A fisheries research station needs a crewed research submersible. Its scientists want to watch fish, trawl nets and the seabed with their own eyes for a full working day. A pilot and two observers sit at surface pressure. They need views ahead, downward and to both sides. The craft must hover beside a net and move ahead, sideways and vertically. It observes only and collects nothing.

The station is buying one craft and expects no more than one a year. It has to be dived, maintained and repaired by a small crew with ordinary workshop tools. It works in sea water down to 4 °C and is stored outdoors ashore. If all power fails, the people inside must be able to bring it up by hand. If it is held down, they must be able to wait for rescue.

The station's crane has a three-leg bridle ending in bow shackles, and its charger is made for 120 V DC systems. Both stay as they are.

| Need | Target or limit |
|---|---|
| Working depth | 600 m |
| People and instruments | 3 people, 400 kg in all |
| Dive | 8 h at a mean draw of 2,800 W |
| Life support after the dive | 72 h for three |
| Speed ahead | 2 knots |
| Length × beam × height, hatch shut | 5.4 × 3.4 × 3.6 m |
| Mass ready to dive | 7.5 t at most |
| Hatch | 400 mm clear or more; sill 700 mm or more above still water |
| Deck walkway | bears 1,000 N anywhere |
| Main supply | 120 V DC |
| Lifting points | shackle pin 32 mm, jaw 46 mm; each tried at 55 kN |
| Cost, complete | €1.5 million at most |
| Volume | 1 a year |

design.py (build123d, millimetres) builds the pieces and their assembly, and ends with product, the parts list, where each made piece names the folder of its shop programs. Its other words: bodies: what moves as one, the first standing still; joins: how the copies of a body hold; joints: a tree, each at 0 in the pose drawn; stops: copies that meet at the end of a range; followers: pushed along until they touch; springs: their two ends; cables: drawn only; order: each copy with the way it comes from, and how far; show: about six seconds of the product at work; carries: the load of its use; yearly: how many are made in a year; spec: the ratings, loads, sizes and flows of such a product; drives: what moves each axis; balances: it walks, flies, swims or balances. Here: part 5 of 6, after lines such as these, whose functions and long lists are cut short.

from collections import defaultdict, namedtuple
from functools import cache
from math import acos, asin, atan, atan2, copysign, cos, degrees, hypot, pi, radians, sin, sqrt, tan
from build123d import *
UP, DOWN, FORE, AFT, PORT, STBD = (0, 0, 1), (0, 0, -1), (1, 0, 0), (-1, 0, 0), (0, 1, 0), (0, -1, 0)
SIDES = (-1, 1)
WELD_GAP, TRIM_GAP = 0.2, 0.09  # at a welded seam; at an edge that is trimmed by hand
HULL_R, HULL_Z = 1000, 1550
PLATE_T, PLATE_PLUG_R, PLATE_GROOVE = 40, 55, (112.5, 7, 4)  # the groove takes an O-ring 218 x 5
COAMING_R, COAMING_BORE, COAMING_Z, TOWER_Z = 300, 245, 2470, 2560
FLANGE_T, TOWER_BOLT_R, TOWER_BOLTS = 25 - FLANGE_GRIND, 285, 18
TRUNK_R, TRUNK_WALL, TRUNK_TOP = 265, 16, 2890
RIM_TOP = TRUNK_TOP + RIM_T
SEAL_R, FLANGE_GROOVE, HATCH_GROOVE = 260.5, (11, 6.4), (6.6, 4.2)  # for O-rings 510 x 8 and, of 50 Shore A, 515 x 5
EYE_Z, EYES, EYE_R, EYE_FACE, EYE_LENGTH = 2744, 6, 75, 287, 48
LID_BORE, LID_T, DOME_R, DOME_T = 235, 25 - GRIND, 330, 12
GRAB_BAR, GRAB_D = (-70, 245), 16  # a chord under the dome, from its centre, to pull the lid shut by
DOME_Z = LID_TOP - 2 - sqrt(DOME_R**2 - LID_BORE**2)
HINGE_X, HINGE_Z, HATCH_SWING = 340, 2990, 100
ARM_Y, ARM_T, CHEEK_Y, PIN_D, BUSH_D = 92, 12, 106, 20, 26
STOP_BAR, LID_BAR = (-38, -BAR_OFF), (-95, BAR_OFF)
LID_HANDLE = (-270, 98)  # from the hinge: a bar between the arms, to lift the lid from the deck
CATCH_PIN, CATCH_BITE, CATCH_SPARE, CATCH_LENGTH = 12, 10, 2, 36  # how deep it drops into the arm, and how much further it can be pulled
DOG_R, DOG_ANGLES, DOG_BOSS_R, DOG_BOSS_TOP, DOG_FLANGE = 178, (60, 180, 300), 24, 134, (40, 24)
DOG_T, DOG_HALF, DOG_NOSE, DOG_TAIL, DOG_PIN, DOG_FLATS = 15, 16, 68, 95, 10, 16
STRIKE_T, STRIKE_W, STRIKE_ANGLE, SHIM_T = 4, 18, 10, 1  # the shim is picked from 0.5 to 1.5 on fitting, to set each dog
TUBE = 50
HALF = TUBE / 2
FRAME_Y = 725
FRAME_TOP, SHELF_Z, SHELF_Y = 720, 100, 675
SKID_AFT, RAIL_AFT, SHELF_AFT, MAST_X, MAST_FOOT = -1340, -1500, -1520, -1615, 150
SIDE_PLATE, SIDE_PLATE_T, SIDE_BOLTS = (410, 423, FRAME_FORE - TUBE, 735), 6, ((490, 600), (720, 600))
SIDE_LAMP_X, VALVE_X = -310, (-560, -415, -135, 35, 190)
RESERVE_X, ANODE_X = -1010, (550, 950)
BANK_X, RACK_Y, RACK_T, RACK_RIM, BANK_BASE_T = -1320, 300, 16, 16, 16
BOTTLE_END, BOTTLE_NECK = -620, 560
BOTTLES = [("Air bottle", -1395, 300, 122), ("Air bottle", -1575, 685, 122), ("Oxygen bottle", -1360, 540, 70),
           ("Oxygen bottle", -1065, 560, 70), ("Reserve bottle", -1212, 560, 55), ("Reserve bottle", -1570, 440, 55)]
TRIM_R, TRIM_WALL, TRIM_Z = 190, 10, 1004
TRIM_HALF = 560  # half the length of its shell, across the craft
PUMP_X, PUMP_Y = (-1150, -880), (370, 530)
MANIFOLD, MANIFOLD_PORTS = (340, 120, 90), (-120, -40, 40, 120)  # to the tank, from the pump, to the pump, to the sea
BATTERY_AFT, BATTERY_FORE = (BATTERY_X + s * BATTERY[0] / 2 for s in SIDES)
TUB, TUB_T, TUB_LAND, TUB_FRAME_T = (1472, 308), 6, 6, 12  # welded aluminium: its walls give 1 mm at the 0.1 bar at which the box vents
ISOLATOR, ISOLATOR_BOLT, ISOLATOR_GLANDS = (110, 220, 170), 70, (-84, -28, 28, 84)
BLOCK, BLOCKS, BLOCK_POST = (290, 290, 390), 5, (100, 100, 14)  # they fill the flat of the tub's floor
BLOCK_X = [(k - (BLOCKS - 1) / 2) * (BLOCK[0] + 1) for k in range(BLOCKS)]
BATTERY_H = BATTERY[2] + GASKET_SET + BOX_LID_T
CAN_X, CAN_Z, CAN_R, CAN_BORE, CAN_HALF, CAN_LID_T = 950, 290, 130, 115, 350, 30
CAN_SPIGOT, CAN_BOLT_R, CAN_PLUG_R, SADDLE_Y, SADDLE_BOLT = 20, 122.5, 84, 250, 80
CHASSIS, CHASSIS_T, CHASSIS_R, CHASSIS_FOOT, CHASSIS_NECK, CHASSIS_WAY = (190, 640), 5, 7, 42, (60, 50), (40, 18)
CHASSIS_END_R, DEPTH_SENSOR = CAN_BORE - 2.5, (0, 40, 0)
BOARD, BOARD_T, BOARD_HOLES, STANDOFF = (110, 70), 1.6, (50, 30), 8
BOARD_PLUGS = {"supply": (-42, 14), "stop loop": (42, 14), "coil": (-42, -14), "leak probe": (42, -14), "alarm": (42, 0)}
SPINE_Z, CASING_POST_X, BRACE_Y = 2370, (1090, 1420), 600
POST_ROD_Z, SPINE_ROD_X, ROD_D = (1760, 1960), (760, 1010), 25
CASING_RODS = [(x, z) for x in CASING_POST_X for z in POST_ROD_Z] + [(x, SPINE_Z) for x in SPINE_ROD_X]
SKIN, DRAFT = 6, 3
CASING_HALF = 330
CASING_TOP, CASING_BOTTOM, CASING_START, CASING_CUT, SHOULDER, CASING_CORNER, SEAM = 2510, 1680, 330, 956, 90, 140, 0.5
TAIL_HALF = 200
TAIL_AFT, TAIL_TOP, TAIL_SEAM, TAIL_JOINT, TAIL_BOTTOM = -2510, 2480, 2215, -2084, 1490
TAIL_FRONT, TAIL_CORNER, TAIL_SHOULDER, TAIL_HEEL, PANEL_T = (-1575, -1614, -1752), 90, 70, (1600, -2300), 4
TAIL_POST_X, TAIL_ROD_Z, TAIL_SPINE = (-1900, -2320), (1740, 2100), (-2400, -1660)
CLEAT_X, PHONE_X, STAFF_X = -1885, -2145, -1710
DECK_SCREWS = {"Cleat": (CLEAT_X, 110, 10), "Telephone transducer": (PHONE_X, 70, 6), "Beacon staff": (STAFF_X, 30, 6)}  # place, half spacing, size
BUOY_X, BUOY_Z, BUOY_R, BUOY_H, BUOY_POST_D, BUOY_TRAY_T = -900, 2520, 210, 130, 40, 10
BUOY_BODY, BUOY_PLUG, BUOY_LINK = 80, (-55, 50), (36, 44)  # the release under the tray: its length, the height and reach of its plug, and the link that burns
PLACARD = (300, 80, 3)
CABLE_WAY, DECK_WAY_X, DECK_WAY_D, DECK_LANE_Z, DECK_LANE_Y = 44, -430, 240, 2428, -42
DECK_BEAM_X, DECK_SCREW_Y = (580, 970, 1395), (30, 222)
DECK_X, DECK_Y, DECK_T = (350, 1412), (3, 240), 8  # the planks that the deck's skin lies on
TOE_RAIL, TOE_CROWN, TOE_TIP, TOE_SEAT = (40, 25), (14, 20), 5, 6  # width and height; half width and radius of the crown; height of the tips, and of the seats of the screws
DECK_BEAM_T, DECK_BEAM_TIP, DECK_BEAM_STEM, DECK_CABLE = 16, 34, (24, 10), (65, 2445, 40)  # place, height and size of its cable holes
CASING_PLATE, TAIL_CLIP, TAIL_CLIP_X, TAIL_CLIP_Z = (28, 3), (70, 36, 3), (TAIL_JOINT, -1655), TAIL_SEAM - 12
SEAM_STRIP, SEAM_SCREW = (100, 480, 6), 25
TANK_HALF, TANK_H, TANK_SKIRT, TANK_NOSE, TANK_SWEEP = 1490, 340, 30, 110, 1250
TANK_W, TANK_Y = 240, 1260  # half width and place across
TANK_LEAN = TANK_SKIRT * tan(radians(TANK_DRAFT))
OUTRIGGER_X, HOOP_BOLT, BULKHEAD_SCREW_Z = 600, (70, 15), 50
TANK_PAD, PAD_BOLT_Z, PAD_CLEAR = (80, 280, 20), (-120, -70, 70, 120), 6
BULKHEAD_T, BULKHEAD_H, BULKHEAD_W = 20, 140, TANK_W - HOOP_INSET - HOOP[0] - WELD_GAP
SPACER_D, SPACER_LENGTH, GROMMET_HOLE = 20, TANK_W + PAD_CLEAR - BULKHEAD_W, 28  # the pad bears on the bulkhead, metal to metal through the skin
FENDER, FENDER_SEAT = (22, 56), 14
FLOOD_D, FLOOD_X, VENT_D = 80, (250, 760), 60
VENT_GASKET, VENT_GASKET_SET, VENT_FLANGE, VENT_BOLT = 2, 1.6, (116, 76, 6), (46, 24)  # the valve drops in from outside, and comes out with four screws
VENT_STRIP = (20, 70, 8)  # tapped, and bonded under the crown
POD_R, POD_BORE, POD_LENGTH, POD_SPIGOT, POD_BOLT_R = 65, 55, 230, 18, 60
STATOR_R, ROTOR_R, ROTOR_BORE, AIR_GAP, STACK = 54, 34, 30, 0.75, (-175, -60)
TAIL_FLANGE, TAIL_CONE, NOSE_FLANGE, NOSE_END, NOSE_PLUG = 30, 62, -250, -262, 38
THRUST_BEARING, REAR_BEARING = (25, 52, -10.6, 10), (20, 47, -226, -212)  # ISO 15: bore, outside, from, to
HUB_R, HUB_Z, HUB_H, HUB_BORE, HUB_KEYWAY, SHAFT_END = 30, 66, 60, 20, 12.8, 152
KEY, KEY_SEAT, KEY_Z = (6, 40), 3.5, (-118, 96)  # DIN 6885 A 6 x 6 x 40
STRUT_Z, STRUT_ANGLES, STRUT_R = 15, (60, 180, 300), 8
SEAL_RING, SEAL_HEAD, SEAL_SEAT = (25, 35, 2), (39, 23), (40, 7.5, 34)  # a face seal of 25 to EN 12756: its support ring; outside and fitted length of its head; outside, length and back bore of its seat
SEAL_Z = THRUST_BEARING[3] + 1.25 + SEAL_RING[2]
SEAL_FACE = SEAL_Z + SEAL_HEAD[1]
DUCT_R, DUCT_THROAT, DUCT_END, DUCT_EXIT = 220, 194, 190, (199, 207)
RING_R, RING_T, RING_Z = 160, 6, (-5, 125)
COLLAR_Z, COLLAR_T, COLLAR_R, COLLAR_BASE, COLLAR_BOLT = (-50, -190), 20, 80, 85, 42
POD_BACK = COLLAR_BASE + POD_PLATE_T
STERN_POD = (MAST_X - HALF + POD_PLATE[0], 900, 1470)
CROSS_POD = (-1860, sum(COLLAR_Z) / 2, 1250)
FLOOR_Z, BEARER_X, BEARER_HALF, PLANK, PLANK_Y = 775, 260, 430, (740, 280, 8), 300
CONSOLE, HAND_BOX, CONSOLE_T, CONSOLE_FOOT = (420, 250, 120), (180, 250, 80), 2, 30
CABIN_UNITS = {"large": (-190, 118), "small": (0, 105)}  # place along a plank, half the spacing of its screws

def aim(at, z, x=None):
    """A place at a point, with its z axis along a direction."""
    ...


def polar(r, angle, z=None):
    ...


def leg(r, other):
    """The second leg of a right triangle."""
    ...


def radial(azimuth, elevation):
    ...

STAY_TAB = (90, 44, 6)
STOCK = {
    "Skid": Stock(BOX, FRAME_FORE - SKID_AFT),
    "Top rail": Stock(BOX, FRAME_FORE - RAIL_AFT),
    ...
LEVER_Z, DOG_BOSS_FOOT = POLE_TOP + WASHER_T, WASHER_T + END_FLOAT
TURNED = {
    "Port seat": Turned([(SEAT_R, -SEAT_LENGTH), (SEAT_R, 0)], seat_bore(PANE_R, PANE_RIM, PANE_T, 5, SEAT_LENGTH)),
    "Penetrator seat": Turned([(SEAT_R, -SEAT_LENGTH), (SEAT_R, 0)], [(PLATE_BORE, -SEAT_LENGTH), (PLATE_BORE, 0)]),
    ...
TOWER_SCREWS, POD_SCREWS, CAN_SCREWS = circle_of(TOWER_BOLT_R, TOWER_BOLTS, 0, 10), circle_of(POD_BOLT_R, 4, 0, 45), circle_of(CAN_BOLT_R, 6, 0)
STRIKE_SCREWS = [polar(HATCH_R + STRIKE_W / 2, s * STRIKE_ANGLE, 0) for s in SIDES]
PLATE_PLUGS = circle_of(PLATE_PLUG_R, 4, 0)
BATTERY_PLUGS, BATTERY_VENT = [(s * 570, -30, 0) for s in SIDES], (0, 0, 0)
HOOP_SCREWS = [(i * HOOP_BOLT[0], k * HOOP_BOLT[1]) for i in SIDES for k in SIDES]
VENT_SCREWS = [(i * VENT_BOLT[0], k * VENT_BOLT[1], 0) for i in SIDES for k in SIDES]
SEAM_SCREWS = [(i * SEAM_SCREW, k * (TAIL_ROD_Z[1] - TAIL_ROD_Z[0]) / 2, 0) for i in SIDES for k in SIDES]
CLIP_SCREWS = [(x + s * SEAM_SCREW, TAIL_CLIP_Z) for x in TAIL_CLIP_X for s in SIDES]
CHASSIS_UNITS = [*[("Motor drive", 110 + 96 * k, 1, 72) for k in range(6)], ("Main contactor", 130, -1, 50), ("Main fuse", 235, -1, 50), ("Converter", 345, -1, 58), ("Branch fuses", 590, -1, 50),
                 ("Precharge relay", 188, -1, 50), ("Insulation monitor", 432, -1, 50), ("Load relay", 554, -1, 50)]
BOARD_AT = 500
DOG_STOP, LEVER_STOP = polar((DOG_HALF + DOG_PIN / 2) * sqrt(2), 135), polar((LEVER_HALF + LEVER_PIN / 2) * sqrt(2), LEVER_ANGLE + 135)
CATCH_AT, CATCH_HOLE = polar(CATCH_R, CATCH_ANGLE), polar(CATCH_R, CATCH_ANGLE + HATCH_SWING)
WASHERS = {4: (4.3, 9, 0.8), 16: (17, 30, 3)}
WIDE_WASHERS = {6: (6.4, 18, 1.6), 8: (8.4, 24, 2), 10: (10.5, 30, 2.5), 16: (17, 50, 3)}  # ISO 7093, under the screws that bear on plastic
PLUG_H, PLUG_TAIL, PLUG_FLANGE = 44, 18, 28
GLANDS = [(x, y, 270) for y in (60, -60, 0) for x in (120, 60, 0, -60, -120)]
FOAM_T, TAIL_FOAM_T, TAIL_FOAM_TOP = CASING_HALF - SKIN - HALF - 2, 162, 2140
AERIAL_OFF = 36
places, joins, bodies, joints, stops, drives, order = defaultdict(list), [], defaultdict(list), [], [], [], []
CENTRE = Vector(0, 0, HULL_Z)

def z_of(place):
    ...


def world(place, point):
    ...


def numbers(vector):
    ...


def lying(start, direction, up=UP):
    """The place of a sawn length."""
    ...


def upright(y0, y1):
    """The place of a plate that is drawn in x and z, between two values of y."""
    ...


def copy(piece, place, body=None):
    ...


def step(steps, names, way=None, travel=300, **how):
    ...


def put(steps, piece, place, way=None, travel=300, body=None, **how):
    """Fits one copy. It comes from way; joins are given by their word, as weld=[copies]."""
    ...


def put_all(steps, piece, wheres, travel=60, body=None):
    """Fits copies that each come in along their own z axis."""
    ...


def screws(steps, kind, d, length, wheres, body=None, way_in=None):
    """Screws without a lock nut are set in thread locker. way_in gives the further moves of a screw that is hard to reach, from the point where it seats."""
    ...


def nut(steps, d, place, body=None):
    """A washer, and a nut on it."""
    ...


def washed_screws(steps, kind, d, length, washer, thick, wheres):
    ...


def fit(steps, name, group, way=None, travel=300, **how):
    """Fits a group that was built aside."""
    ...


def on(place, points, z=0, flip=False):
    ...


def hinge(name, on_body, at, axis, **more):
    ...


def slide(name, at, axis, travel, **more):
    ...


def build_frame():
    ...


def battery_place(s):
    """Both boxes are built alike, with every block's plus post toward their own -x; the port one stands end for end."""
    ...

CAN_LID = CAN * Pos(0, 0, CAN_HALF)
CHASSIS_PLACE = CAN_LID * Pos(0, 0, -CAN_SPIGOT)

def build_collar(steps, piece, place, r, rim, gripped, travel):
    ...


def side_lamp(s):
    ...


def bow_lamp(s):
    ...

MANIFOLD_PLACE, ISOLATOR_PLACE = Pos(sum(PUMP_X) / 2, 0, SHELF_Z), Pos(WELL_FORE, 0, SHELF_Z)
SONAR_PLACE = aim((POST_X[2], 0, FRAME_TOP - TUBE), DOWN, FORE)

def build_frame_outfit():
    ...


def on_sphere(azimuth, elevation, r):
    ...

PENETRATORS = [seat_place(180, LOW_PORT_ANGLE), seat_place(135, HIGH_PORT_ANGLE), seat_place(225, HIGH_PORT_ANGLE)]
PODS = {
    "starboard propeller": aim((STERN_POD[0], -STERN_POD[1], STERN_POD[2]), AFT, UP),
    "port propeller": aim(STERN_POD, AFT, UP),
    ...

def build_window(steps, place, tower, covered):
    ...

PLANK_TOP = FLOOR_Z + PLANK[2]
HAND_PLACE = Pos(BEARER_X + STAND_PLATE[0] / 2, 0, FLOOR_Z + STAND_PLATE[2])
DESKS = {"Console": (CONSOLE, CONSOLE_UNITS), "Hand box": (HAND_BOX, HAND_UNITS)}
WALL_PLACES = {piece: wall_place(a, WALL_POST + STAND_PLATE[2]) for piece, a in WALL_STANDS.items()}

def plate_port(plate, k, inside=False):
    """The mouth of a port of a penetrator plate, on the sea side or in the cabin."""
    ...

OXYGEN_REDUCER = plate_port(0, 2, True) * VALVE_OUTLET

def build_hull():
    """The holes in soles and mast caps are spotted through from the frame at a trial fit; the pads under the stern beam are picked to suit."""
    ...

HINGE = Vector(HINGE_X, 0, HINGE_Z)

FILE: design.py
def build_tower():
    steps = []
    flange = put(steps, "Tower flange", Pos(0, 0, TOWER_Z))
    trunk = put(steps, "Tower trunk", Pos(0, 0, TOWER_Z + FLANGE_T), UP, weld=[flange])
    eyes = [aim(polar(EYE_FACE, 360 * k / EYES, EYE_Z), polar(1, 360 * k / EYES, 0), UP) for k in range(EYES)]
    for place in eyes:
        put(steps, "Tower seat", place, z_of(place), 80, weld=[trunk])
    rim = put(steps, "Tower rim", Pos(0, 0, TRUNK_TOP), UP, weld=[trunk])
    cheeks = [put(steps, piece, Pos(HINGE) * upright(s * CHEEK_Y, s * (CHEEK_Y + ARM_T)), FORE, weld=[trunk, rim]) for s, piece in zip(SIDES, ("Hinge cheek", "Catch cheek"))]
    put(steps, "Stop bar", lying(HINGE + Vector(STOP_BAR[0], -CHEEK_Y, STOP_BAR[1]), PORT), FORE, weld=cheeks)
    for a in DOG_ANGLES:
        strike = Rot(0, 0, a) * aim((0, 0, TRUNK_TOP), DOWN, FORE)
        for piece, z in (("Strike shim", 0), ("Strike plate", SHIM_T)):
            put(steps, piece, strike * Pos(0, 0, z), path=[[0, 0, -10], numbers(radial(a, 0) * -60), [0, 0, -340]])
        screws(steps, "Sunk screw", 5, 12, on(strike, STRIKE_SCREWS, SHIM_T + STRIKE_T), way_in=lambda at: [(-at.X / 4, -at.Y / 4, 0), (0, 0, -340)])
    for place in eyes:
        build_window(steps, place, True, True)
    put(steps, "O-ring 515x5", Pos(0, 0, RIM_TOP - HATCH_GROOVE[1] / 2), UP, 50, glue=[rim])
    build_hatch(steps)
    put(order, "O-ring 510x8", Pos(0, 0, TOWER_Z + FLANGE_GROOVE[1] / 2), UP, 50)
    fit(order, "tower", steps, UP)
    screws(order, "Hex bolt", 10, 40, on(Location(), TOWER_SCREWS, TOWER_Z + FLANGE_T), way_in=lambda at: [(at.X, at.Y, 0)])


def build_hatch(tower):
    """The spring takes most of the lid's weight; open, the lid leans past its centre on the stop bar, and the catch drops into its port arm by itself.
    The lid can be shut only while the catch's knob is pulled. The valve in the crown evens the pressure first, from the cabin or from the deck."""
    steps, lid = [], "hatch"
    ring = put(steps, "Lid ring", Pos(0, 0, RIM_TOP), body=lid)
    dome = put(steps, "Lid dome", Pos(0, 0, DOME_Z), UP, body=lid, weld=[ring])
    dogs = [Rot(0, 0, a) * Pos(DOG_R, 0, TRUNK_TOP - SHIM_T - STRIKE_T) for a in DOG_ANGLES]
    bosses = [put(steps, "Dog boss", place, DOWN, body=lid, weld=[dome]) for place in dogs]
    crown = Pos(0, 0, DOME_Z + DOME_R - 26)
    put(steps, "Vent boss", crown, UP, body=lid, weld=[dome])
    chord = Vector(GRAB_BAR[0], 0, GRAB_BAR[1])
    put(steps, "Grab bar", lying(chord + Vector(0, -STOCK["Grab bar"].length / 2, DOME_Z), PORT, chord), DOWN, body=lid, weld=[dome])
    arms = [put(steps, "Lid arm", Pos(HINGE) * upright(s * ARM_Y, s * (ARM_Y + ARM_T)), UP, body=lid, weld=[dome, ring]) for s in SIDES]
    for piece, (x, z) in (("Spring bar", LID_BAR), ("Lid handle", LID_HANDLE)):
        put(steps, piece, lying(HINGE + Vector(x, -ARM_Y, z), PORT), UP, body=lid, weld=arms)
    for s, arm in zip(SIDES, arms):
        put(steps, "Hinge bush", aim(HINGE + Vector(0, s * (ARM_Y + ARM_T), 0), (0, s, 0)), (0, s, 0), 40, lid, press=[arm])
    put_all(steps, "Cabin vent valve", [crown * Rot(180, 0, 0)], 60, lid)
    pins = [put(steps, "Dowel 10x24", place * Pos(*DOG_STOP, DOG_BOSS_FOOT - 9), DOWN, 40, lid, press=[boss]) for place, boss in zip(dogs, bosses)]
    coil, axis = [], aim(HINGE, STBD, FORE)
    put(coil, "Spring sleeve", axis, body=lid)  # it turns freely on the pin, and is listed with the lid
    put(coil, "Hatch spring", axis, PORT, 200)
    fit(steps, "hatch spring", coil, FORE, 200)
    fit(tower, "lid", steps, UP)
    put(tower, "Hinge pin", axis, STBD, 300)
    nut(tower, 16, aim(HINGE + Vector(0, CHEEK_Y + ARM_T, 0), PORT))
    names = [f"dog {k + 1}" for k in range(len(dogs))]
    plunger, unlocked = aim(HINGE + Vector(CATCH_AT[0], CHEEK_Y + ARM_T, CATCH_AT[1]), PORT), {name: 90 for name in names}
    guide, catch = copy("Hatch catch", plunger), copy("Catch pin", plunger, "catch")
    step(tower, [guide, catch], PORT, 40)
    hinge(lid, "frame", HINGE, PORT, range=[0, HATCH_SWING], after=unlocked, holds_by=[catch, arms[1]])
    slide("catch", plunger.position, STBD, CATCH_BITE, range=[-CATCH_SPARE, CATCH_BITE], after={**unlocked, lid: HATCH_SWING}, holds_by=[catch, guide])
    stops.extend({"joint": "catch", "at": at, "between": [catch, guide]} for at in (-CATCH_SPARE, CATCH_BITE))
    stops.extend([{"joint": lid, "at": 0, "between": [ring, "Tower rim-1"]}, {"joint": lid, "at": HATCH_SWING, "between": [arms[0], "Stop bar-1"]}])
    for name, place, boss, pin in zip(names, dogs, bosses, pins):
        shaft = []
        put(shaft, "Dog shaft", place, body=name)
        put(shaft, "Dog washer", place * Pos(0, 0, DOG_BOSS_TOP), DOWN, 180, name)
        seals = [put(shaft, "O-ring 19.5x2.5", place * Pos(0, 0, (z0 + z1) / 2), DOWN, 160, name) for z0, z1, _ in TURNED["Dog shaft"].grooves[:0:-1]]
        fit(tower, name, shaft, UP, 200)
        put(tower, "Dog washer", place, DOWN, 400, name)
        dog = put(tower, "Dog", place * Pos(0, 0, -DOG_T), body=name, path=[[0, 0, -45], numbers((-place.position.X / 2, -place.position.Y / 2, 0)), [0, 0, -360]])
        nut(tower, 16, place * aim((0, 0, -DOG_T), DOWN), name)
        hinge(name, lid, place.position, UP, range=[0, 90], holds_by=[seals[0], boss])
        stops.extend({"joint": name, "at": at, "between": [dog, pin]} for at in (0, 90))


def build_thruster(name, pod):
    """An oil-filled pod: a frameless motor turns the propeller directly. One face seal lies between oil and sea and shuts in no air, so at any depth it bears only the compensator's bias."""
    steps, case, nose, cap = [], [], [], []
    ahead, astern, ducted = -z_of(pod), z_of(pod), name in ("starboard propeller", "port propeller")
    sideways = Plane(pod).x_dir

    def at(z):
        return pod * Pos(0, 0, z)

    def bearing(piece, size, way):
        inner, outer = copy(f"{piece} inner", at(size[2]), name), copy(f"{piece} outer", at(size[2]))
        step(steps, [inner, outer], way, 180)
        joins.append([inner, shaft, "press"])
        return outer

    shaft = put(steps, "Propeller shaft", pod, body=name)
    bearing("Thrust bearing", THRUST_BEARING, astern)
    put(steps, "Shaft circlip", at(THRUST_BEARING[3] + 0.05), astern, 150, name)
    put(steps, "Support ring", at(SEAL_Z - SEAL_RING[2]), astern, 150, name)
    put(steps, "Shaft seal", at(SEAL_Z), astern, 150, name, press=[shaft])  # it is slid on over a fitting cone
    tail = put(cap, "Tail cap", pod)
    cup = put(cap, "Seat cup", at(SEAL_FACE), ahead, 70, press=[tail])
    put(cap, "Seal seat", at(SEAL_FACE), ahead, 70, press=[cup])
    put(cap, "O-ring 105x3", at(-10), ahead, 20)
    fit(steps, f"{name} tail cap", cap, astern, 180)
    put(steps, "Bore circlip", at(THRUST_BEARING[2] - 2.05), ahead, 240)
    put(steps, "Key", pod * Pos(ROTOR_BORE / 2 - KEY_SEAT, 0, KEY_Z[0]), sideways, 80, name)
    rotor = put(steps, "Rotor", pod, ahead, 180, name, glue=[shaft])
    rear = bearing("Rear bearing", REAR_BEARING, ahead)
    housing = put(case, "Motor housing", pod)
    stator = put(case, "Stator", pod, astern, 220, press=[housing])
    fit(steps, f"{name} housing", case, ahead, 240)
    screws(steps, "Cap screw", 5, 40, on(pod, POD_SCREWS, TAIL_FLANGE))
    for z in COLLAR_Z:
        build_collar(steps, "Pod collar", at(z - COLLAR_T / 2), POD_R, COLLAR_R - POD_R, housing, -220)
    put(nose, "Nose cap", pod, press=[rear])  # a push fit with no interference: the outer ring slides as the pod warms, and its balls keep it in
    put(nose, "O-ring 105x3", at(10 - POD_LENGTH), astern, 20)
    put_all(nose, "Connector", on(pod, [(-NOSE_PLUG, 0)], NOSE_END, True))
    put_all(nose, "Pod compensator", on(pod, [(NOSE_PLUG, 0)], NOSE_END, True))
    fit(steps, f"{name} nose", nose, ahead, 40)
    screws(steps, "Cap screw", 5, 30, on(pod, POD_SCREWS, NOSE_FLANGE, True))
    spokes = [pod * aim(polar(POD_R, a, STRUT_Z), polar(1, a, 0)) for a in STRUT_ANGLES]
    put_all(steps, "Duct strut" if ducted else "Ring strut", spokes, 30)
    put(steps, "Key", pod * Pos(HUB_BORE / 2 - KEY_SEAT, 0, KEY_Z[1]), sideways, 80, name)
    put(steps, name.capitalize() if ducted else "Small propeller", at(HUB_Z + HUB_H / 2), astern, 100, name)
    nut(steps, 16, at(HUB_Z + HUB_H), name)
    put(steps, "Duct" if ducted else "Guard ring", pod, astern, 200)
    for place in spokes if ducted else ():
        put(steps, "Duct shim", place * Pos(0, 0, TURNED["Duct strut"].outer[-1][1]), ahead, 300)
    rims = [place * Pos(0, 0, (DUCT_R if ducted else RING_R + RING_T) - POD_R) for place in spokes]
    screws(steps, "Button screw", 8, 40 if ducted else 20, rims[::2] if ducted else rims)
    if name in ("starboard lift propeller", "port lift propeller"):
        fit(order, name, steps, path=[[90, 0, 0], [0, 0, 900]])
    elif ducted:
        fit(order, name, steps, path=[[-480, 0, 0], [0, 0, -600]])
        screws(order, "Button screw", 8, 45, [rims[1] * Pos(0, 0, STAY_TAB[2])])
    else:
        fit(order, name, steps, astern, 400)
    screws(order, "Cap screw", 10, 25, [pod * aim((POD_BACK, s * COLLAR_BOLT, z), FORE) for z in COLLAR_Z for s in SIDES])
    hinge(name, "frame", world(pod, (0, 0, 0)), astern)
    drives.append({"joint": name, "by": [stator, rotor], "rated": 18, "peak": 36, "speed": 6 * (750 if ducted else 880)})


def tank_place(s):
    return Pos(0, s * TANK_Y, HULL_Z) * Rot(0, 0, 90 + 90 * s)

def build_tank(s):
    """A main ballast tank, open to the sea below. Its shells are bedded on the hoop in elastic sealant, and so are their screws; its inboard side is +y."""
    steps, top, tank, hoops, bulkheads = [], [], tank_place(s), [], []
    for e, half in ((1, tank), (-1, tank * Rot(0, 0, 180))):
        rib, out = [], Plane(half).x_dir
        hoops.append(put(rib, "Tank hoop", half, weld=hoops[:1]))
        bulkheads.append(put(rib, "Tank bulkhead", tank * aim((e * OUTRIGGER_X - BULKHEAD_T / 2, 0, 0), FORE, PORT), -out, 700, weld=hoops[-1:]))
        fit(steps, f"tank {s + 2} rib {len(hoops)}", rib, out if len(hoops) > 1 else None)
    for e in SIDES:
        put(steps, "Middle tank foam", aim((e * (OUTRIGGER_X - BULKHEAD_T / 2), s * TANK_Y, HULL_Z), UP, (-e, 0, 0)), UP, 550, glue=[bulkheads[e == s]])
    put(steps, "Tank foam", Pos(OUTRIGGER_X + BULKHEAD_T / 2, s * TANK_Y, HULL_Z), UP, 450, glue=[bulkheads[s > 0]])
    bed = put(steps, "Seam sealant", tank, glue=hoops, in_place="poured")
    rim = Pos(0, 0, TRIM_GAP)
    crown = tank * rim * Pos(0, 0, TANK_H)
    shell = put(top, "Tank top", tank * rim, glue=[bed])
    for e in SIDES:
        put(top, "Vent strip", crown * Pos(e * VENT_BOLT[0], 0, -SKIN - VENT_STRIP[2]), DOWN, 400, glue=[shell])
    fit(steps, f"tank {s + 2} top", top, UP, 400)
    bottoms = []
    for piece, place in (("Tank bottom", tank * Rot(180, 0, 0)), ("Mirrored tank bottom", tank * Rot(0, 180, 0))):
        bottoms.append(put(steps, piece, place * rim, DOWN, 400, glue=[bed, *bottoms]))
    flank = TANK_W - TANK_LEAN + TRIM_GAP
    washed_screws(steps, "Button screw", 6, 20, "Tank washer", WIDE_WASHERS[6][2], [tank * aim((e * OUTRIGGER_X, -flank, k * BULKHEAD_SCREW_Z), STBD) for e in SIDES for k in SIDES])
    bolts = [(e * OUTRIGGER_X + x, z) for e in SIDES for x, z in HOOP_SCREWS]
    washed_screws(steps, "Button screw", 8, 30, "Casing washer", WIDE_WASHERS[8][2], [tank * aim((x, TANK_W, z), PORT) for x, z in bolts])
    put(steps, "Rubbing strip", tank, glue=[shell], in_place="wound")  # a straight profile that is bent round the tank as it is bonded on
    screws(steps, "Button screw", 8, 40, [tank * aim((x, -TANK_W - FENDER_SEAT, z), STBD) for x, z in bolts])
    seats = [(tank * aim((e * OUTRIGGER_X, BULKHEAD_W, z), PORT), bulkhead) for e, bulkhead in zip((1, -1), bulkheads) for z in PAD_BOLT_Z]
    for seat, bulkhead in seats:
        spacer = put(steps, "Tank spacer", seat * lying((0, 0, 0), UP, FORE), z_of(seat), 60, glue=[bulkhead])
        put(steps, "Spacer grommet", seat, z_of(seat), 60, glue=[spacer])
    put(steps, "Vent gasket", crown * Pos(0, 0, (VENT_GASKET_SET - VENT_GASKET) / 2), UP, 30)
    put(steps, "Vent valve", crown, UP, 120)
    screws(steps, "Button screw", 6, 20, on(crown, VENT_SCREWS, VENT_GASKET_SET + VENT_FLANGE[2]))
    fit(order, f"tank {s + 2}", steps, (0, s, 0), 600)
    screws(order, "Hex bolt", 10, 80, [seat * Pos(0, 0, SPACER_LENGTH + TANK_PAD[2]) for seat, _ in seats], way_in=lambda at: [(copysign(100, at.X), 0, 0), (0, 0, 700)])


AERIAL = aim((-SPINE_ROD_X[0], CASING_HALF + SEAM + PLACARD[2], SPINE_Z), PORT, AFT)
BUOY, PLATED_ROD = Pos(BUOY_X, 0, BUOY_Z), (CASING_POST_X[0], POST_ROD_Z[1])


def build_casings(posts):
    """The casings flood freely; their deck lies on planks and beams, which carry whoever stands there.
    Most of the foam lies aft and under the waterline, so that the craft lies level dived, and within 3 degrees afloat with its trim tank empty."""
    put_all(order, "Buoy release", [BUOY], 200)
    for e, end in ((1, "Fore"), (-1, "Aft")):
        for s, side in zip(SIDES, ("starboard", "port")):
            out, face = (0, s, 0), s * (CASING_HALF + SEAM)
            if e < 0:
                put(order, "Casing foam", Pos(CENTRE) * Rot(0, 0, 180) * upright(-s * HALF, -s * (HALF + FOAM_T)), glue=[posts[e]], path=[[0, s * 305, 0], [0, 0, 1000]])
            camber = Vector(0, *polar(1, 90 - s * DRAFT))
            deck = aim((0, s * SEAM, CASING_TOP - SKIN), camber, FORE)
            put(order, f"{end} deck plank", deck * aim((0, 0, -DECK_T * (e == s)), (0, 0, e * s), (e, 0, 0)), camber)
            way = {"path": [[0, 0, 250], [600, 0, 0], [0, 0, 800]] if e > 0 else [[0, s * 27, 0], [0, 0, 1000]]}
            put(order, f"{end} casing {side}", aim((0, s * SEAM, HULL_Z), out, (-s, 0, 0)), **way)
            inner, outer = ([(e * x, s * y) for x in DECK_BEAM_X] for y in DECK_SCREW_Y)
            washed_screws(order, "Button screw", 8, 30, "Casing washer", WIDE_WASHERS[8][2], on(deck, inner, SKIN))
            put(order, f"{end} toe rail", deck * Pos(0, s * DECK_SCREW_Y[1], SKIN) * Rot(0, 0, 90 - 90 * e), camber)
            screws(order, "Button screw", 8, 30, on(deck, outer, SKIN + TOE_SEAT))
            washed_screws(order, "Button screw", 8, 20, "Casing plate", CASING_PLATE[1], [aim((e * PLATED_ROD[0], face, PLATED_ROD[1]), out)])
            plain = [point for point in (CASING_RODS if e > 0 else CASING_RODS[:-2]) if point != PLATED_ROD]
            washed_screws(order, "Button screw", 8, 20, "Casing washer", WIDE_WASHERS[8][2], [aim((e * x, face, z), out) for x, z in plain])
            if e < 0:
                put(order, "Placard", aim((-sum(SPINE_ROD_X) / 2, face, SPINE_Z + 10), out, (-s, 0, 0)), out, 30)
                screws(order, "Button screw", 8, 25, [aim((-x, face + s * PLACARD[2], SPINE_Z), out) for x in SPINE_ROD_X[s > 0:]])
    put_all(order, "Aerial", [AERIAL], 100)
    screws(order, "Button screw", 8, 30, [AERIAL * Pos(0, 0, 6)])
    buoy, crown = (BUOY * Pos(0, 0, BUOY_TRAY_T + z) for z in (0, BUOY_H + TRIM_GAP))
    put(order, "Buoy tray", BUOY, UP)
    put_all(order, "Washer M16", [buoy], 160)
    put_all(order, "Lock nut M16", [buoy * Pos(0, 0, WASHERS[16][2])], 160)
    put(order, "Buoy line", buoy, UP)
    core = put(order, "Buoy foam", buoy, UP)
    put(order, "Buoy shell", buoy * Pos(0, 0, TRIM_GAP), UP, glue=[core])
    put_all(order, "Buoy washer", [crown], 30)
    put_all(order, "Lock nut M10", [crown * Pos(0, 0, WIDE_WASHERS[10][2])], 30)
    for s in SIDES:
        put(order, "Tail foam", upright(s * HALF, s * (HALF + TAIL_FOAM_T)), (0, s, 0), 180, glue=[posts[0]])
    put(order, "Tail wrap", Location(), UP, 1100)
    for s in SIDES:
        strip = aim((TAIL_JOINT, s * (TAIL_HALF - PANEL_T - SEAM_STRIP[2]), sum(TAIL_ROD_Z) / 2), (0, s, 0), FORE)
        put(order, "Seam strip", strip, path=[[80, 0, 0], [0, s * 100, 0]])
        put(order, "Tail panel", upright(s * (TAIL_HALF - PANEL_T), s * TAIL_HALF), (0, s, 0), 100)
        screws(order, "Button screw", 8, 20, [aim((x, s * TAIL_HALF, z), (0, s, 0)) for x in TAIL_POST_X for z in TAIL_ROD_Z])
        screws(order, "Button screw", 6, 10, on(strip, SEAM_SCREWS, SEAM_STRIP[2] + PANEL_T))
        for x in TAIL_CLIP_X:
            put(order, "Tail clip", aim((x, s * TAIL_HALF, TAIL_CLIP_Z + TAIL_CLIP[1] / 4), (0, s, 0), (-s, 0, 0)), (0, s, 0), 30)
        screws(order, "Button screw", 6, 16, [aim((x, s * (TAIL_HALF + TAIL_CLIP[2]), z), (0, s, 0)) for x, z in CLIP_SCREWS])
        put_all(order, "Lock nut M6", [aim((x, s * (TAIL_HALF - PANEL_T), z), (0, -s, 0)) for x, z in CLIP_SCREWS], 15)
    put(order, "Tail top", Pos(0, 0, TAIL_SEAM), UP)
    for piece, (x, half, d) in DECK_SCREWS.items():
        put(order, piece, Pos(x, 0, TAIL_TOP), UP)
        screws(order, "Cap screw", d, 30 if d > 6 else 25, [Pos(x + s * half, 0, TAIL_TOP + 8) for s in SIDES])


build_frame()
build_frame_outfit()
FOAM_POSTS = build_hull()
build_tower()
for pod_name, pod_place in PODS.items():
    build_thruster(pod_name, pod_place)
build_casings(FOAM_POSTS)
for tank_side in SIDES:
    build_tank(tank_side)


# ---- Cables and hoses
# Supply rails
#   120 V, 300 Ah, not earthed: two oil-filled boxes of five 12 V blocks, each with a 160 A fuse, in series by 35 mm2, through the two-pole isolator to the canister's 125 A fuse.
#     The isolator's coil is held from the cabin's reserve battery by the "battery" switch: switched off, all beyond it is dead. Charging is by the plugs of the boxes.
#   120 V switched, 100 A at most: from the main contactor to six drives, and by a 25 A fuse and the load relay to the valve box (pump 10 A, four lamps 8 A).
#     The precharge relay fills the drives' capacitors through 47 ohm, and only then passes the coil's current on to the contactor; after 3 s without that it gives up.
#     The load relay's coil is fed by the contactor's auxiliary contact, so lamps and pump are off the rail while it fills, however their switches stand.
#   24 V, 12 A: by a 5 A fuse and the converter to the safety board, the valve box and the cabin; 24 V, 28 Ah of reserve in the cabin.
# Drives and inputs
#   Each of the six motors: a drive of its own, 30 A peak, 3 x 4 mm2. The drives sense the rotor from its back EMF, and the water brakes the propellers.
#   Joysticks, displays, and the switches for battery, blow, trim and lamps: by the cabin cables and the low penetrator to the canister and the valve box.
#   Trim manifold, sonar, the pressure senders of both air banks and the isolator's coil: from the valve box.
#   Depth sensor: in the canister's lid, on the CAN pair of the drives. The Bourdon gauge in the cabin reads the sea by itself, with all current off.
#   Stop button: breaks the 24 V loop that the safety board needs to hold the main contactor. Water in the canister trips the board until the battery is switched off.
#   Alarm panel: sounds for that trip, and for the insulation monitor, which measures both poles against the canister's metal.
#   Telephone, beacon, aerial, buoy release and both vent valves: from their sets and switches through the two high penetrators.
#   Scrubber fan and gas monitor: from the console's 24 V, which the reserve battery backs.
# Oil: each battery box breathes and vents its gas through the compensator above it; each pod has a compensator in its nose.
#   Valve box and pump each have one of 1 L, set half full: the 12 L in the box shrink by 0.22 L when 20 K colder at 600 m. The isolator comes with its own.
cables = []
HOSE, OXYGEN_HOSE = "#7a5a3c rubber", "#3f6fa8 rubber"
WATER_PIPE, OXYGEN_PIPE = "stainless steel", "copper"  # lines that may hold less than the sea's pressure are bent from tube: 316 of 10 x 1, copper of 6 x 1.5


def cable(d, *corners, finish="black rubber"):
    """Straight runs from corner to corner, with bends of four diameters."""
    corners = [Vector(c) for c in corners]
    ways = [(b - a).normalized() for a, b in zip(corners, corners[1:])]
    through = [(corners[0], ways[0])]
    for corner, u, v in zip(corners[1:], ways, ways[1:]):
        setback = 4 * d * tan(radians(u.get_angle(v) / 2))
        through += [(corner - u * setback, u), (corner + v * setback, v)]
    through.append((corners[-1], ways[-1]))
    cables.append({"d": d, "finish": finish, "through": [["frame", numbers(at), numbers(way)] for at, way in through]})


def lead_out(place, length, start=PLUG_H):
    """The end of a plug, and the first corner beyond it."""
    return [world(place, (0, 0, z)) for z in (start, start + length)]


def can_plug(angle):
    return CAN_LID * Pos(*polar(CAN_PLUG_R, angle), CAN_LID_T)


def pod_lead(name, length):
    return lead_out(on(PODS[name], [(-NOSE_PLUG, 0)], NOSE_END, True)[0], length)[::-1]


def gland(k, length):
    return lead_out(Pos(sum(PUMP_X) / 2, sum(PUMP_Y) / 2, SHELF_Z) * Pos(*GLANDS[k]), length, 0)


def corridor(angle, y, aft_to):
    """From a plug of the canister aft along the port side of the frame."""
    tip, _ = lead_out(can_plug(angle), 0)
    return [tip, (tip.X, y, tip.Z), (aft_to, y, tip.Z)]


def wire_batteries():
    """The boxes are in series: their fore plugs go by the isolator to the canister, and aft a link joins the starboard box's plus to the port box's minus."""
    links = []
    for s, angle in zip(SIDES, (-120, -60)):
        box, (tip, bend) = battery_place(s), lead_out(can_plug(angle), 90)
        aft, (plug, above) = [lead_out(place, 57) for place in on(box, BATTERY_PLUGS[::-s], BATTERY_H)]
        links += aft[::-s]
        inlet, outlet = (world(ISOLATOR_PLACE, (0, s * y, ISOLATOR[2] + 24)) for y in ISOLATOR_GLANDS[:1:-1])
        cable(13, plug, above, (inlet.X, inlet.Y, above.Z - 20), inlet)
        cable(13, outlet, (outlet.X, outlet.Y, 480), (bend.X, outlet.Y, 480), (bend.X, bend.Y, 480), bend, tip)
        posts = [[Vector(x + k * BLOCK_POST[0], BLOCK_POST[1], TUB_T + BLOCK[2] + 8) for k in SIDES] for x in BLOCK_X]
        for k in (0, 1, 3):
            cable(11, world(box, posts[k][1] + Vector(10, 0, 0)), world(box, posts[k + 1][0] - Vector(10, 0, 0)))
        for e, (x, y, _), post, colour in zip(SIDES, BATTERY_PLUGS, (posts[0][0], posts[-1][1]), ("red", "black")):
            z = BATTERY_H - PLUG_TAIL - 5.5  # a lug on the plug's stud; the loop lets the lid be lifted 350
            cable(11, *[world(box, p) for p in ((x, y, z), (e * 190, y, z), (e * 190, 70, z), (e * 590, 70, z - 10), post + Vector(0, -12, 0))], finish=f"{colour} rubber")
        nipple, over = lead_out(box * Pos(*BATTERY_VENT[:2], BATTERY_H), 35, 18)
        cable(8, nipple, over, (over.X, s * 650, over.Z), (400, s * 650, over.Z + 5), (SIDE_BOLTS[0][0] - 15, s * (FRAME_Y + HALF - 75), over.Z + 10), finish=HOSE)
    cable(13, *links)


def wire_canister():
    def run(d, *corners, red=False):
        cable(d, *[world(CHASSIS_PLACE, c) for c in corners], finish="red rubber" if red else "black rubber")

    def tail(angle, z):
        return [(*polar(CAN_PLUG_R, angle), CAN_SPIGOT + CAN_LID_T - PLUG_TAIL), (*polar(CAN_PLUG_R, angle), z)]

    drive_z = [-z for piece, z, *_ in CHASSIS_UNITS if piece == "Motor drive"]
    contactor, fuse, converter, branch, precharge, monitor, relay = [-z for piece, z, *_ in CHASSIS_UNITS if piece != "Motor drive"]
    way, top, first = -CHASSIS_WAY[0], CHASSIS_T + 40, drive_z[0] + 38
    supply, loop, coil, probe, alarm = ([(x, -50, y - BOARD_AT), (x, -STANDOFF - BOARD_T - 1, y - BOARD_AT)] for x, y in BOARD_PLUGS.values())
    # Main circuit: plus by fuse and contactor to the drives, minus straight back.
    run(8, *tail(-60, -130), (30, -85, fuse), (30, -45, fuse), red=True)
    run(8, (0, -40, fuse + 20), (0, -40, contactor - 31), red=True)
    run(8, (9, -40, contactor + 29), (9, -40, way), (9, 36, way), (20, 36, first), red=True)
    run(8, *tail(-120, way), (-9, -22, way), (-9, 36, way), (-20, 36, first))
    for a, b in zip(drive_z, drive_z[1:]):
        for d, x in ((8, 40), (8, -40), (3, 0)):
            run(d, (x, 25, a - 38), (x, 25, b + 38), red=x > 0)
    # Motor phases.
    run(6, *tail(-90, way + 10), (0, 20, way + 10), (0, 20, first))
    for angle, z in zip((30, 60, 90, 120, 150), drive_z[1:]):
        x = 0.85 * polar(CAN_PLUG_R, angle)[0]
        run(7, *tail(angle, -20), (x, 78, -110), (x, 78, z), (x, top, z))
    # Fused branches: to the valve box behind the contactor and by the load relay, and to the converter ahead of it.
    run(5, (0, -72, contactor - 16), (0, -98, contactor - 16), (0, -98, branch), (0, -45, branch), red=True)
    run(5, (-30, -45, branch), (-30, -72, branch), (-30, -72, relay), (-30, -34, relay), red=True)
    run(7, *tail(-150, relay), (-40, -26, relay))
    run(5, (15, -45, fuse), (15, -75, fuse), (15, -75, branch), (15, -45, branch), red=True)
    run(4, (-15, -45, branch), (-15, -65, branch), (-15, -65, converter), (-15, -35, converter), red=True)
    run(4, *tail(-120, converter + 40), (-42, -35, converter + 40))
    # 24 V, stop loop, coils and precharge.
    for s, angle in zip(SIDES, (-150, -30)):
        run(4, *tail(angle, -30), (s * 80, -22, -120), (s * 80, -22, converter + 30), (s * 50, -22, converter + 30))
    run(4, (-42, -25, converter - 60), (-42, -25, converter - 85), *supply)
    run(5, *tail(-30, converter), *loop)
    run(3, *coil[::-1], (-60, -54, converter), (-60, -54, precharge), (-30, -54, precharge), (-30, -30, precharge))
    run(3, (-22, -22, precharge + 18), (-22, -22, contactor - 22))
    run(3, (28, -40, contactor - 13), (62, -66, precharge), (62, -66, relay + 30), (32, -56, relay), (32, -34, relay))
    for x in (14, 24):
        run(3, (x, -22, precharge + 18), (x, -22, contactor - leg(31, x)), red=True)
    # Leak alarm, and the insulation monitor's two poles, its earth and its alarm.
    run(3, *tail(-30, converter - 20), *alarm)
    run(3, (-25, -45, branch), (-25, -60, branch), (-25, -60, monitor), (-25, -30, monitor), red=True)
    run(3, *tail(-120, monitor + 40), (-35, -45, monitor), (-35, -30, monitor))
    run(3, (40, -14, monitor), (50, -8, monitor))
    run(3, *tail(-30, monitor + 40), (30, -45, monitor), (30, -30, monitor))
    run(3, *probe[::-1], (30, -62, -560), (12, -62, -652), (12, 60, -652), (8, 70, -632), (0, CAN_BORE - 2, -632))
    run(3, *tail(-30, way - 10), (0, -15, way - 10), (0, 12, way - 10), (0, 12, first))
    run(3, (*DEPTH_SENSOR[:2], CAN_SPIGOT + CAN_LID_T - 12), (*DEPTH_SENSOR[:2], first))


def wire_thrusters():
    for pod in PODS.values():
        cable(9, world(pod, (-NOSE_PLUG, 0, NOSE_END + PLUG_TAIL)), world(pod, (-NOSE_PLUG - 4, 0, STACK[0] - 20)))
    beside_mast = MAST_X + 60
    cable(13, *corridor(30, 684, beside_mast), (beside_mast, 684, 1300), (beside_mast, STERN_POD[1], 1432), *pod_lead("port propeller", 74)[1:])
    cable(13, *corridor(60, 684, beside_mast + 20), (beside_mast + 20, 684, 1350), (beside_mast + 20, -780, 1350), (beside_mast + 20, -STERN_POD[1], 1432),
          *pod_lead("starboard propeller", 74)[1:])
    cable(13, *corridor(90, 630, -1250), (-1480, 660, 206), (-1480, 660, 900), (MAST_X + 15, 660, 1212), (CROSS_POD[0], 400, 1212), *pod_lead("cross propeller", 60)[1:])
    for s, side, angle, x in ((1, "port", 150, beside_mast + 20), (-1, "starboard", 120, beside_mast + 45)):
        above, plug = pod_lead(f"{side} lift propeller", 70)
        rise = [(x, 655, 1320), (x, -680, 1320)] if s < 0 else []
        cable(13, *corridor(angle, 655, x), *rise, (x, s * (655 if s > 0 else 680), 1615), (-1200, s * FRAME_Y, 1615), (-1200, s * FRAME_Y, above.Z), above, plug)
    tip, bend = lead_out(can_plug(-90), 136)
    above, plug = pod_lead("bow lift propeller", 70)
    cable(13, tip, bend, (bend.X, bend.Y, 1505), (1690, bend.Y, 1505), (1800, 110, 1560), (1820, 80, above.Z), above, plug)


def wire_valve_box():
    cable(14, *corridor(-150, 655, -790), (-790, 560, 445), *gland(0, 75)[::-1])
    cable(10, *gland(5, 50), (-895, -200, 445), (-1075, -300, 455), (-1075, -sum(PUMP_Y) / 2, 455), (-1075, -sum(PUMP_Y) / 2, SHELF_Z + 300))
    for s, k in zip(SIDES, (6, 1)):
        back = world(side_lamp(s), (20, 0, 0))
        start = gland(k, 100)
        cable(8, *start, (-790, start[1].Y, start[1].Z), (-790, s * 660, start[1].Z), (-620, s * 660, 640), (-560, s * 660, back.Z), (back.X, s * 660, back.Z), back)
    for s, k in zip(SIDES, (7, 2)):
        back, start = world(bow_lamp(s), (25, 0, 0)), gland(k, 88)
        cable(8, *start, (-810, start[1].Y - 25, start[1].Z), (-810, s * 620, start[1].Z), (-680, s * 620, 520), (880, s * 620, 520), (880, s * 564, 1545), (1570, s * 564, 1545),
              (1570, back.Y, 1700), (1560, back.Y, back.Z), back)
    cable(7, *gland(9, 45), (-1135, 250, 415), (-1135, 200, SHELF_Z + 60), world(MANIFOLD_PLACE, (MANIFOLD_PORTS[0], MANIFOLD[1] / 2, 60)))
    cable(7, *gland(10, 62), (-770, 450, 432), (BATTERY_AFT, 612, 400), (BATTERY_FORE, 612, 400), (BATTERY_FORE, 180, 400), (600, 150, 220), world(ISOLATOR_PLACE, (20, ISOLATOR[1] / 2, 100)))
    cable(7, *gland(11, 75), (-760, 470, 470), (BATTERY_AFT, 614, 470), (BATTERY_FORE + 10, 614, 470), (BATTERY_FORE + 50, 560, 600), (1000, 0, 620), world(SONAR_PLACE, (-36, 0, 50)))
    for k, x, lane in ((12, VALVE_X[0], -780), (13, RESERVE_X, -800)):
        top = Vector(x, -SHELF_Y, SHELF_Z + TUBE + 125)
        cable(5, *gland(k, 3 * k + 65), (lane, 400, 3 * k + 435), (lane, -610, 3 * k + 435), top + Vector(0, 0, 150), top)


def wire_hull():
    tip, bend = lead_out(plate_port(0, 1), 70)
    cable(12, *corridor(-30, 684, -860), (-860, 684, 800), (bend.X, 300, 860), bend, tip)
    tip, bend = lead_out(plate_port(0, 3), 50)
    cable(12, *gland(8, 60), (-960, 230, 430), (-960, 0, 780), bend, tip)
    deck, lane, way, (way_y, way_z, _) = CASING_TOP + 60, DECK_LANE_Z, DECK_WAY_X - 60, DECK_CABLE
    for k, x, y in ((1, PHONE_X, -7), (2, STAFF_X, 7)):
        cable(11, *lead_out(plate_port(2, k), 60), (-540 + 4 * y, -440, deck + 3 * y - 10), (DECK_WAY_X - 30 + 3 * y, -260, deck + 3 * y + 30), (way, y - way_y, deck + 3 * y + 10),
              (way, y - way_y, way_z), (-DECK_BEAM_X[-1] - 20, y - way_y, way_z),
              (-1520, y, lane), (-1600, y, lane), (-1640, DECK_LANE_Y + (y < 0) * y * 3, lane), (x, DECK_LANE_Y, lane - 8), (x, DECK_LANE_Y, TAIL_TOP))
    cable(9, *lead_out(plate_port(1, 1), 60), (-700, 470, 2440), world(AERIAL, (-18, 70, AERIAL_OFF)))
    cable(6, *lead_out(plate_port(1, 2), 60), (-560, 420, deck - 20), (way, 260, deck - 20), (way, way_y, deck - 30), (way, way_y, way_z), (-760, way_y, way_z),
          *[world(BUOY, (x, BUOY_PLUG[1] + y, BUOY_PLUG[0])) for x, y in ((70, 60), (0, 60), (0, 0))])
    for s, plate, azimuth in ((-1, 2, 225), (1, 1, 135)):
        hole = (-FLOOD_X[0], s * TANK_Y)
        cable(7, *lead_out(plate_port(plate, 0), 35), *[on_sphere(azimuth + s * turn, e, r) for turn, e, r in ((-14, 42, 1130), (-16, 25, 1030), (-20, 5, 1030))], (hole[0], s * 1005, 1400),
              (hole[0], s * 1080, 1175), (*hole, 1175), (*hole, 1260), (-110, s * TANK_Y, 1260), (-110, s * TANK_Y, 1600), (-40, s * TANK_Y, 1600),
              (-40, s * TANK_Y, 1420), (25, s * TANK_Y, 1420), (25, s * TANK_Y, HULL_Z + TANK_H - 95))  # the loop lets the valve be lifted out and unplugged


def wire_cabin():
    """The leads run round the wall, above the cases or under the windows, and into the open ends of the console."""
    def backs(piece, place, deep):
        size, units = DESKS[piece]
        return [[world(place, (x, y, z)) for z in (size[2] + CONSOLE_T - (45 if unit == "Stop button" else 50), size[2] - deep)] for unit, x, y, _ in units]

    panel, hand = backs("Console", WALL_PLACES["Console"], 80), backs("Hand box", HAND_PLACE, 72)

    def to_console(end, y, k):
        return [world(WALL_PLACES["Console"], (end * x, y, 36)) for x in (CONSOLE[0] / 2 + 50, CONSOLE[0] / 2 - 5)] + panel[k][::-1]

    for plate, side, azimuth, ports, targets in ((0, -1, 180, (1, 3), (0, 3)), (1, 1, 135, (0, 1, 2), (10, 7, 14)), (2, -1, 135, (0, 1, 2), (10, 6, 13))):
        for k, target in zip(ports, targets):
            (x, y, _), high = PLATE_PLUGS[k], 20 + k + 4 * (plate == 0)
            deep = -115 if x * side > 1 else -100  # each lead leaves sideways, clear of the valves on its plate
            bore_run = [world(PENETRATORS[plate], p) for p in ((x, y, PLATE_T - PLUG_TAIL), (x, y, deep), (-side * 130, y, deep))]
            rise = [on_sphere(side * (170 - k), e, 930) for e in (-16, 4)] if plate == 0 else []
            wall = [on_sphere(side * a, high, 945) for a in range(azimuth - 30, 14, -15)]
            cable(7, *bore_run, *rise, *wall, *to_console(1, side * (30 + 10 * k + 40 * (plate == 0)), target))
    for run in (panel[0:8:2], panel[1:8:2], panel[8:], [panel[0], panel[8]], [panel[1], panel[14]], hand[::2], hand[1:3], hand[2:]):
        for a, b in zip(run, run[1:]):
            cable(3, *a, *b[::-1])
    cable(5, *hand[2], world(HAND_PLACE, (HAND_BOX[0] / 2 + 30, 20, 12)), *[on_sphere(a, e, 950) for a, e in ((16, -48), (18, -34))], *to_console(-1, 100, 8))
    x = CABIN_UNITS["large"][0]
    for s, colour, k in zip(SIDES, ("black rubber", "red rubber"), (1, 9)):
        wall = [on_sphere(a, -42 + s, 940) for a in (-100, -80, -60, -40, -22)]
        cable(5, (x, s * 60 - PLANK_Y, PLANK_TOP + 214), (x, s * 60 - PLANK_Y, 1050 + 10 * s), (x, -560, 1050 + 10 * s), *wall, on_sphere(-18, -28 + s, 940), *to_console(-1, 10 * s - 90, k), finish=colour)
    cable(5, (x, PLANK_Y + 60, PLANK_TOP + 410), (x, 480, PLANK_TOP + 410), *[on_sphere(a, -42, 940) for a in (100, 80, 60, 40, 22)], on_sphere(18, -28, 940), *to_console(-1, 80, 9))
    # The dosed oxygen goes to the scrubber's fan, which mixes it into the cabin's air.
    cable(6, *lead_out(OXYGEN_REDUCER, 40, 70), (-560, 260, 1250), (x - 150, PLANK_Y, PLANK_TOP + 410), (x - 60, PLANK_Y, PLANK_TOP + 410), finish=OXYGEN_HOSE)


def pipe_ballast():
    """Main air: two bottles, reducer, stop valve, the solenoids of the valve box, a stop valve for each tank, fore flood hole.
    Reserve air, apart from it: two bottles, their own reducer, the blow valve that is turned by hand from the cabin, aft flood holes.
    Water: the manifold's four valves are shut without current. "Fill" joins the sea to the pump's inlet and its outlet to the tank; "empty" the other way round.
    The hand valves on the frame are for service, and are wired open for a dive."""
    y, z = BOTTLE_NECK + 55, SHELF_Z + TUBE + 50
    necks = [Vector(x, y, high) for _, x, high, _ in BOTTLES]
    way = (necks[0] - necks[1]).normalized() * 24
    cable(8, necks[1] + way, necks[0] - way, finish=HOSE)
    cable(8, necks[5] + Vector(24, 0, 0), (-1500, y + 20, 450), (-1320, y + 20, 470), necks[4] + Vector(-20, 0, -13), finish=HOSE)
    cable(8, necks[4] - Vector(0, 0, 24), (necks[4].X, y, 440), (necks[4].X, -SHELF_Y, 440), (RESERVE_X - 120, -SHELF_Y, z), (RESERVE_X - 48, -SHELF_Y, z), finish=HOSE)
    blow = [lead_out(plate_port(0, 0) * Pos(*at, 0), 45) for at in ((12, 0), (-6, -10), (-6, 10))]
    cable(8, (RESERVE_X + 48, -SHELF_Y, z), (RESERVE_X + 90, -SHELF_Y, z), (RESERVE_X + 90, -640, 600), (-950, -200, 800), *blow[0][::-1], finish=HOSE)
    for s, outlet_lead in zip(SIDES, blow[1:]):
        hole = (-FLOOD_X[1], s * TANK_Y)
        cable(8, *outlet_lead, (-1030, s * 220, 900), (-900, s * 760, 950), (hole[0], s * 1100, 1170), (*hole, 1170), (*hole, 1260), finish=HOSE)
    cable(6, necks[2] + Vector(0, 0, 24), necks[2] + Vector(0, 0, 85), necks[3] + Vector(-40, 0, 70), necks[3] + Vector(-12, 0, 21), finish=OXYGEN_PIPE)
    tip, bend = lead_out(plate_port(0, 2), 40)
    cable(6, necks[3] + Vector(0, 0, 24), necks[3] + Vector(0, 0, 220), (-1010, 120, 850), bend, tip, finish=OXYGEN_PIPE)

    def inlet(k):
        return [(VALVE_X[k] - 82, -716, z + 70), (VALVE_X[k] - 82, -SHELF_Y, z), (VALVE_X[k] - 48, -SHELF_Y, z)]

    def outlet(k):
        return [(VALVE_X[k] + 48, -SHELF_Y, z), (VALVE_X[k] + 82, -SHELF_Y, z), (VALVE_X[k] + 82, -630, z + 60)]

    cable(8, necks[0] + Vector(24, 0, 0), (-740, y, necks[0].Z), (-740, -SHELF_Y, necks[0].Z), (-660, -SHELF_Y, z), inlet(0)[-1], finish=HOSE)
    cable(8, outlet(0)[0], inlet(1)[-1], finish=HOSE)
    for k, high, port in ((1, 300, (-845, 380, 300)), (2, 390, (-845, 410, 260)), (4, 420, (-845, 440, 220))):
        near, lane = outlet(k) if k == 1 else inlet(k)[::-1], BATTERY_AFT + 5 - 10 * k
        cable(8, *near, (near[-1][0], -630, high + 20), (lane, -630, high + 20), (lane, port[1], port[2]), port, finish=HOSE)
    for k, s in ((2, -1), (4, 1)):
        x, hole = VALVE_X[k] + 82, (FLOOD_X[0], s * TANK_Y)
        across_frame = [(x, -630, 590), (560, -560, 590), (560, 560, 590), (x + 30, 640, 590)] if s > 0 else [(x, -660, 590), (x + 350, -660, 620)]
        cable(8, *outlet(k), *across_frame, (300, s * 670, 780), (300, s * 900, 900), (hole[0], s * 1100, 1170), (*hole, 1170), (*hole, 1260), finish=HOSE)
    pump = Vector(sum(PUMP_X) / 2 + 135, -sum(PUMP_Y) / 2, SHELF_Z + 290)
    to_tank, from_pump, to_pump, to_sea = (lead_out(MANIFOLD_PLACE * aim((x, -MANIFOLD[1] / 2, 45), STBD), 60 + 30 * k, 0) for k, x in enumerate(MANIFOLD_PORTS))
    cable(10, *outlet(3)[:1], (VALVE_X[3] + 90, -SHELF_Y, z), (VALVE_X[3] + 90, -640, z + 70), (VALVE_X[3] + 90, -645, 360), (-760, -645, 360), (-790, -300, 180), *to_sea[::-1], finish=HOSE)
    for lead, across_pump, high in ((to_pump, 55, 45), (from_pump, 0, 75)):
        top = pump + Vector(0, across_pump, 0)
        cable(10, *lead, (lead[1].X + 30, lead[1].Y - 40, top.Z + high), top + Vector(0, 0, high), top, finish=WATER_PIPE)
    union = aim((BANK_X, -TRIM_HALF - leg(TRIM_R, 20) - 14, TRIM_Z), STBD)
    cable(10, *to_tank, (-1120, -185, 300), (-950, -190, 410), (-965, -290, 790), (-1150, -830, 810), *lead_out(union, 50)[::-1], finish=WATER_PIPE)
    cable(10, *lead_out(union, -120, -PLUG_TAIL), (BANK_X, -300, TRIM_Z - TRIM_R + TRIM_WALL + 25), finish=HOSE)  # the dip hose ends in a strainer, clear of the bottom


for wire_up in (wire_batteries, wire_canister, wire_thrusters, wire_valve_box, wire_hull, wire_cabin, pipe_ballast):
    wire_up()


# ---- What each piece is made of, or bought as
YELLOW, ORANGE, RED, GREY, BLACK, WHITE = (f"{c} paint" for c in ("#e3c208", "#e25a2c", "#9a2027", "#8b8e8d", "#26261f", "#ecebe4"))
STEEL, STAINLESS, ALLOY, SHEET_ALLOY, BRONZE = "structural steel S355", "stainless steel 316", "aluminium 6061-T6", "aluminium 5052-H32", "phosphor bronze"
GALVANISED = ["Skid", "Top rail", "Shelf rail", "Frame post", "Slant post", "Rake", "Knee", "Mast", "Mast cap", "Side plate", "Skid plate", "Stay", "Stay tab", "Cross tube",
              "Bow cross tube", "Foot cross tube", "Cradle cross tube", "Pump cross tube", "Strap cross tube", "Chock cross tube", "Saddle cross tube", "Battery runner"]
LINED = ["Trim shell", "Trim head", "Hand hole head"]  # with epoxy, inside
MADE = [
    (STEEL, RED, ["Lower gore", "Foot web", "Foot sole", "Port ring"]),
    (STEEL, ORANGE, ["Side gore", "Lifting lug", "Aft lug", "Lug boss"]),

    (STEEL, YELLOW, ["Deck gore", "Quarter gore", "Coaming", "Tower flange", "Tower trunk", "Tower ring", "Hinge cheek", "Catch cheek", "Stop bar",
                     "Lid dome", "Lid arm", "Spring bar", "Lid handle", "Grab bar", "Fore keel", "Aft keel", "Spine", "Casing post", "Casing rod", "Tail post", "Tail spine", "Tail rod",
                     "Buoy post", "Deck beam", "Foam rod", "Outrigger", "Tank pad", "Bow brace", "Bow beam", "Stern beam", "Beam cap", "Lift arm", "Hanger", "Lamp post", "Pod plate"]),
    (STEEL, GREY, [*GALVANISED, "Battery chock", "Crush sleeve M10", "Crush sleeve M12", "Crush sleeve M16", "Trim shell", "Trim head", "Hand hole head", "Trim boss", "Drain boss", "Cradle foot",
                   "Bank base", "Floor post", "Floor bearer", "Console post", "Stand plate", "Ladder rail", "Ladder rung", "Ladder pin", "Weight plate", "Bottom weight plate"]),
    (STEEL, BLACK, ["Bow guard", "Stern guard", "Trim cradle", "Bottle rack", "Battery strap"]),
    (STAINLESS, YELLOW, ["Port seat", "Penetrator seat", "Tower seat", "Tower rim", "Lid ring", "Hull doubler", "Penetrator plate", "Dog boss", "Vent boss"]),
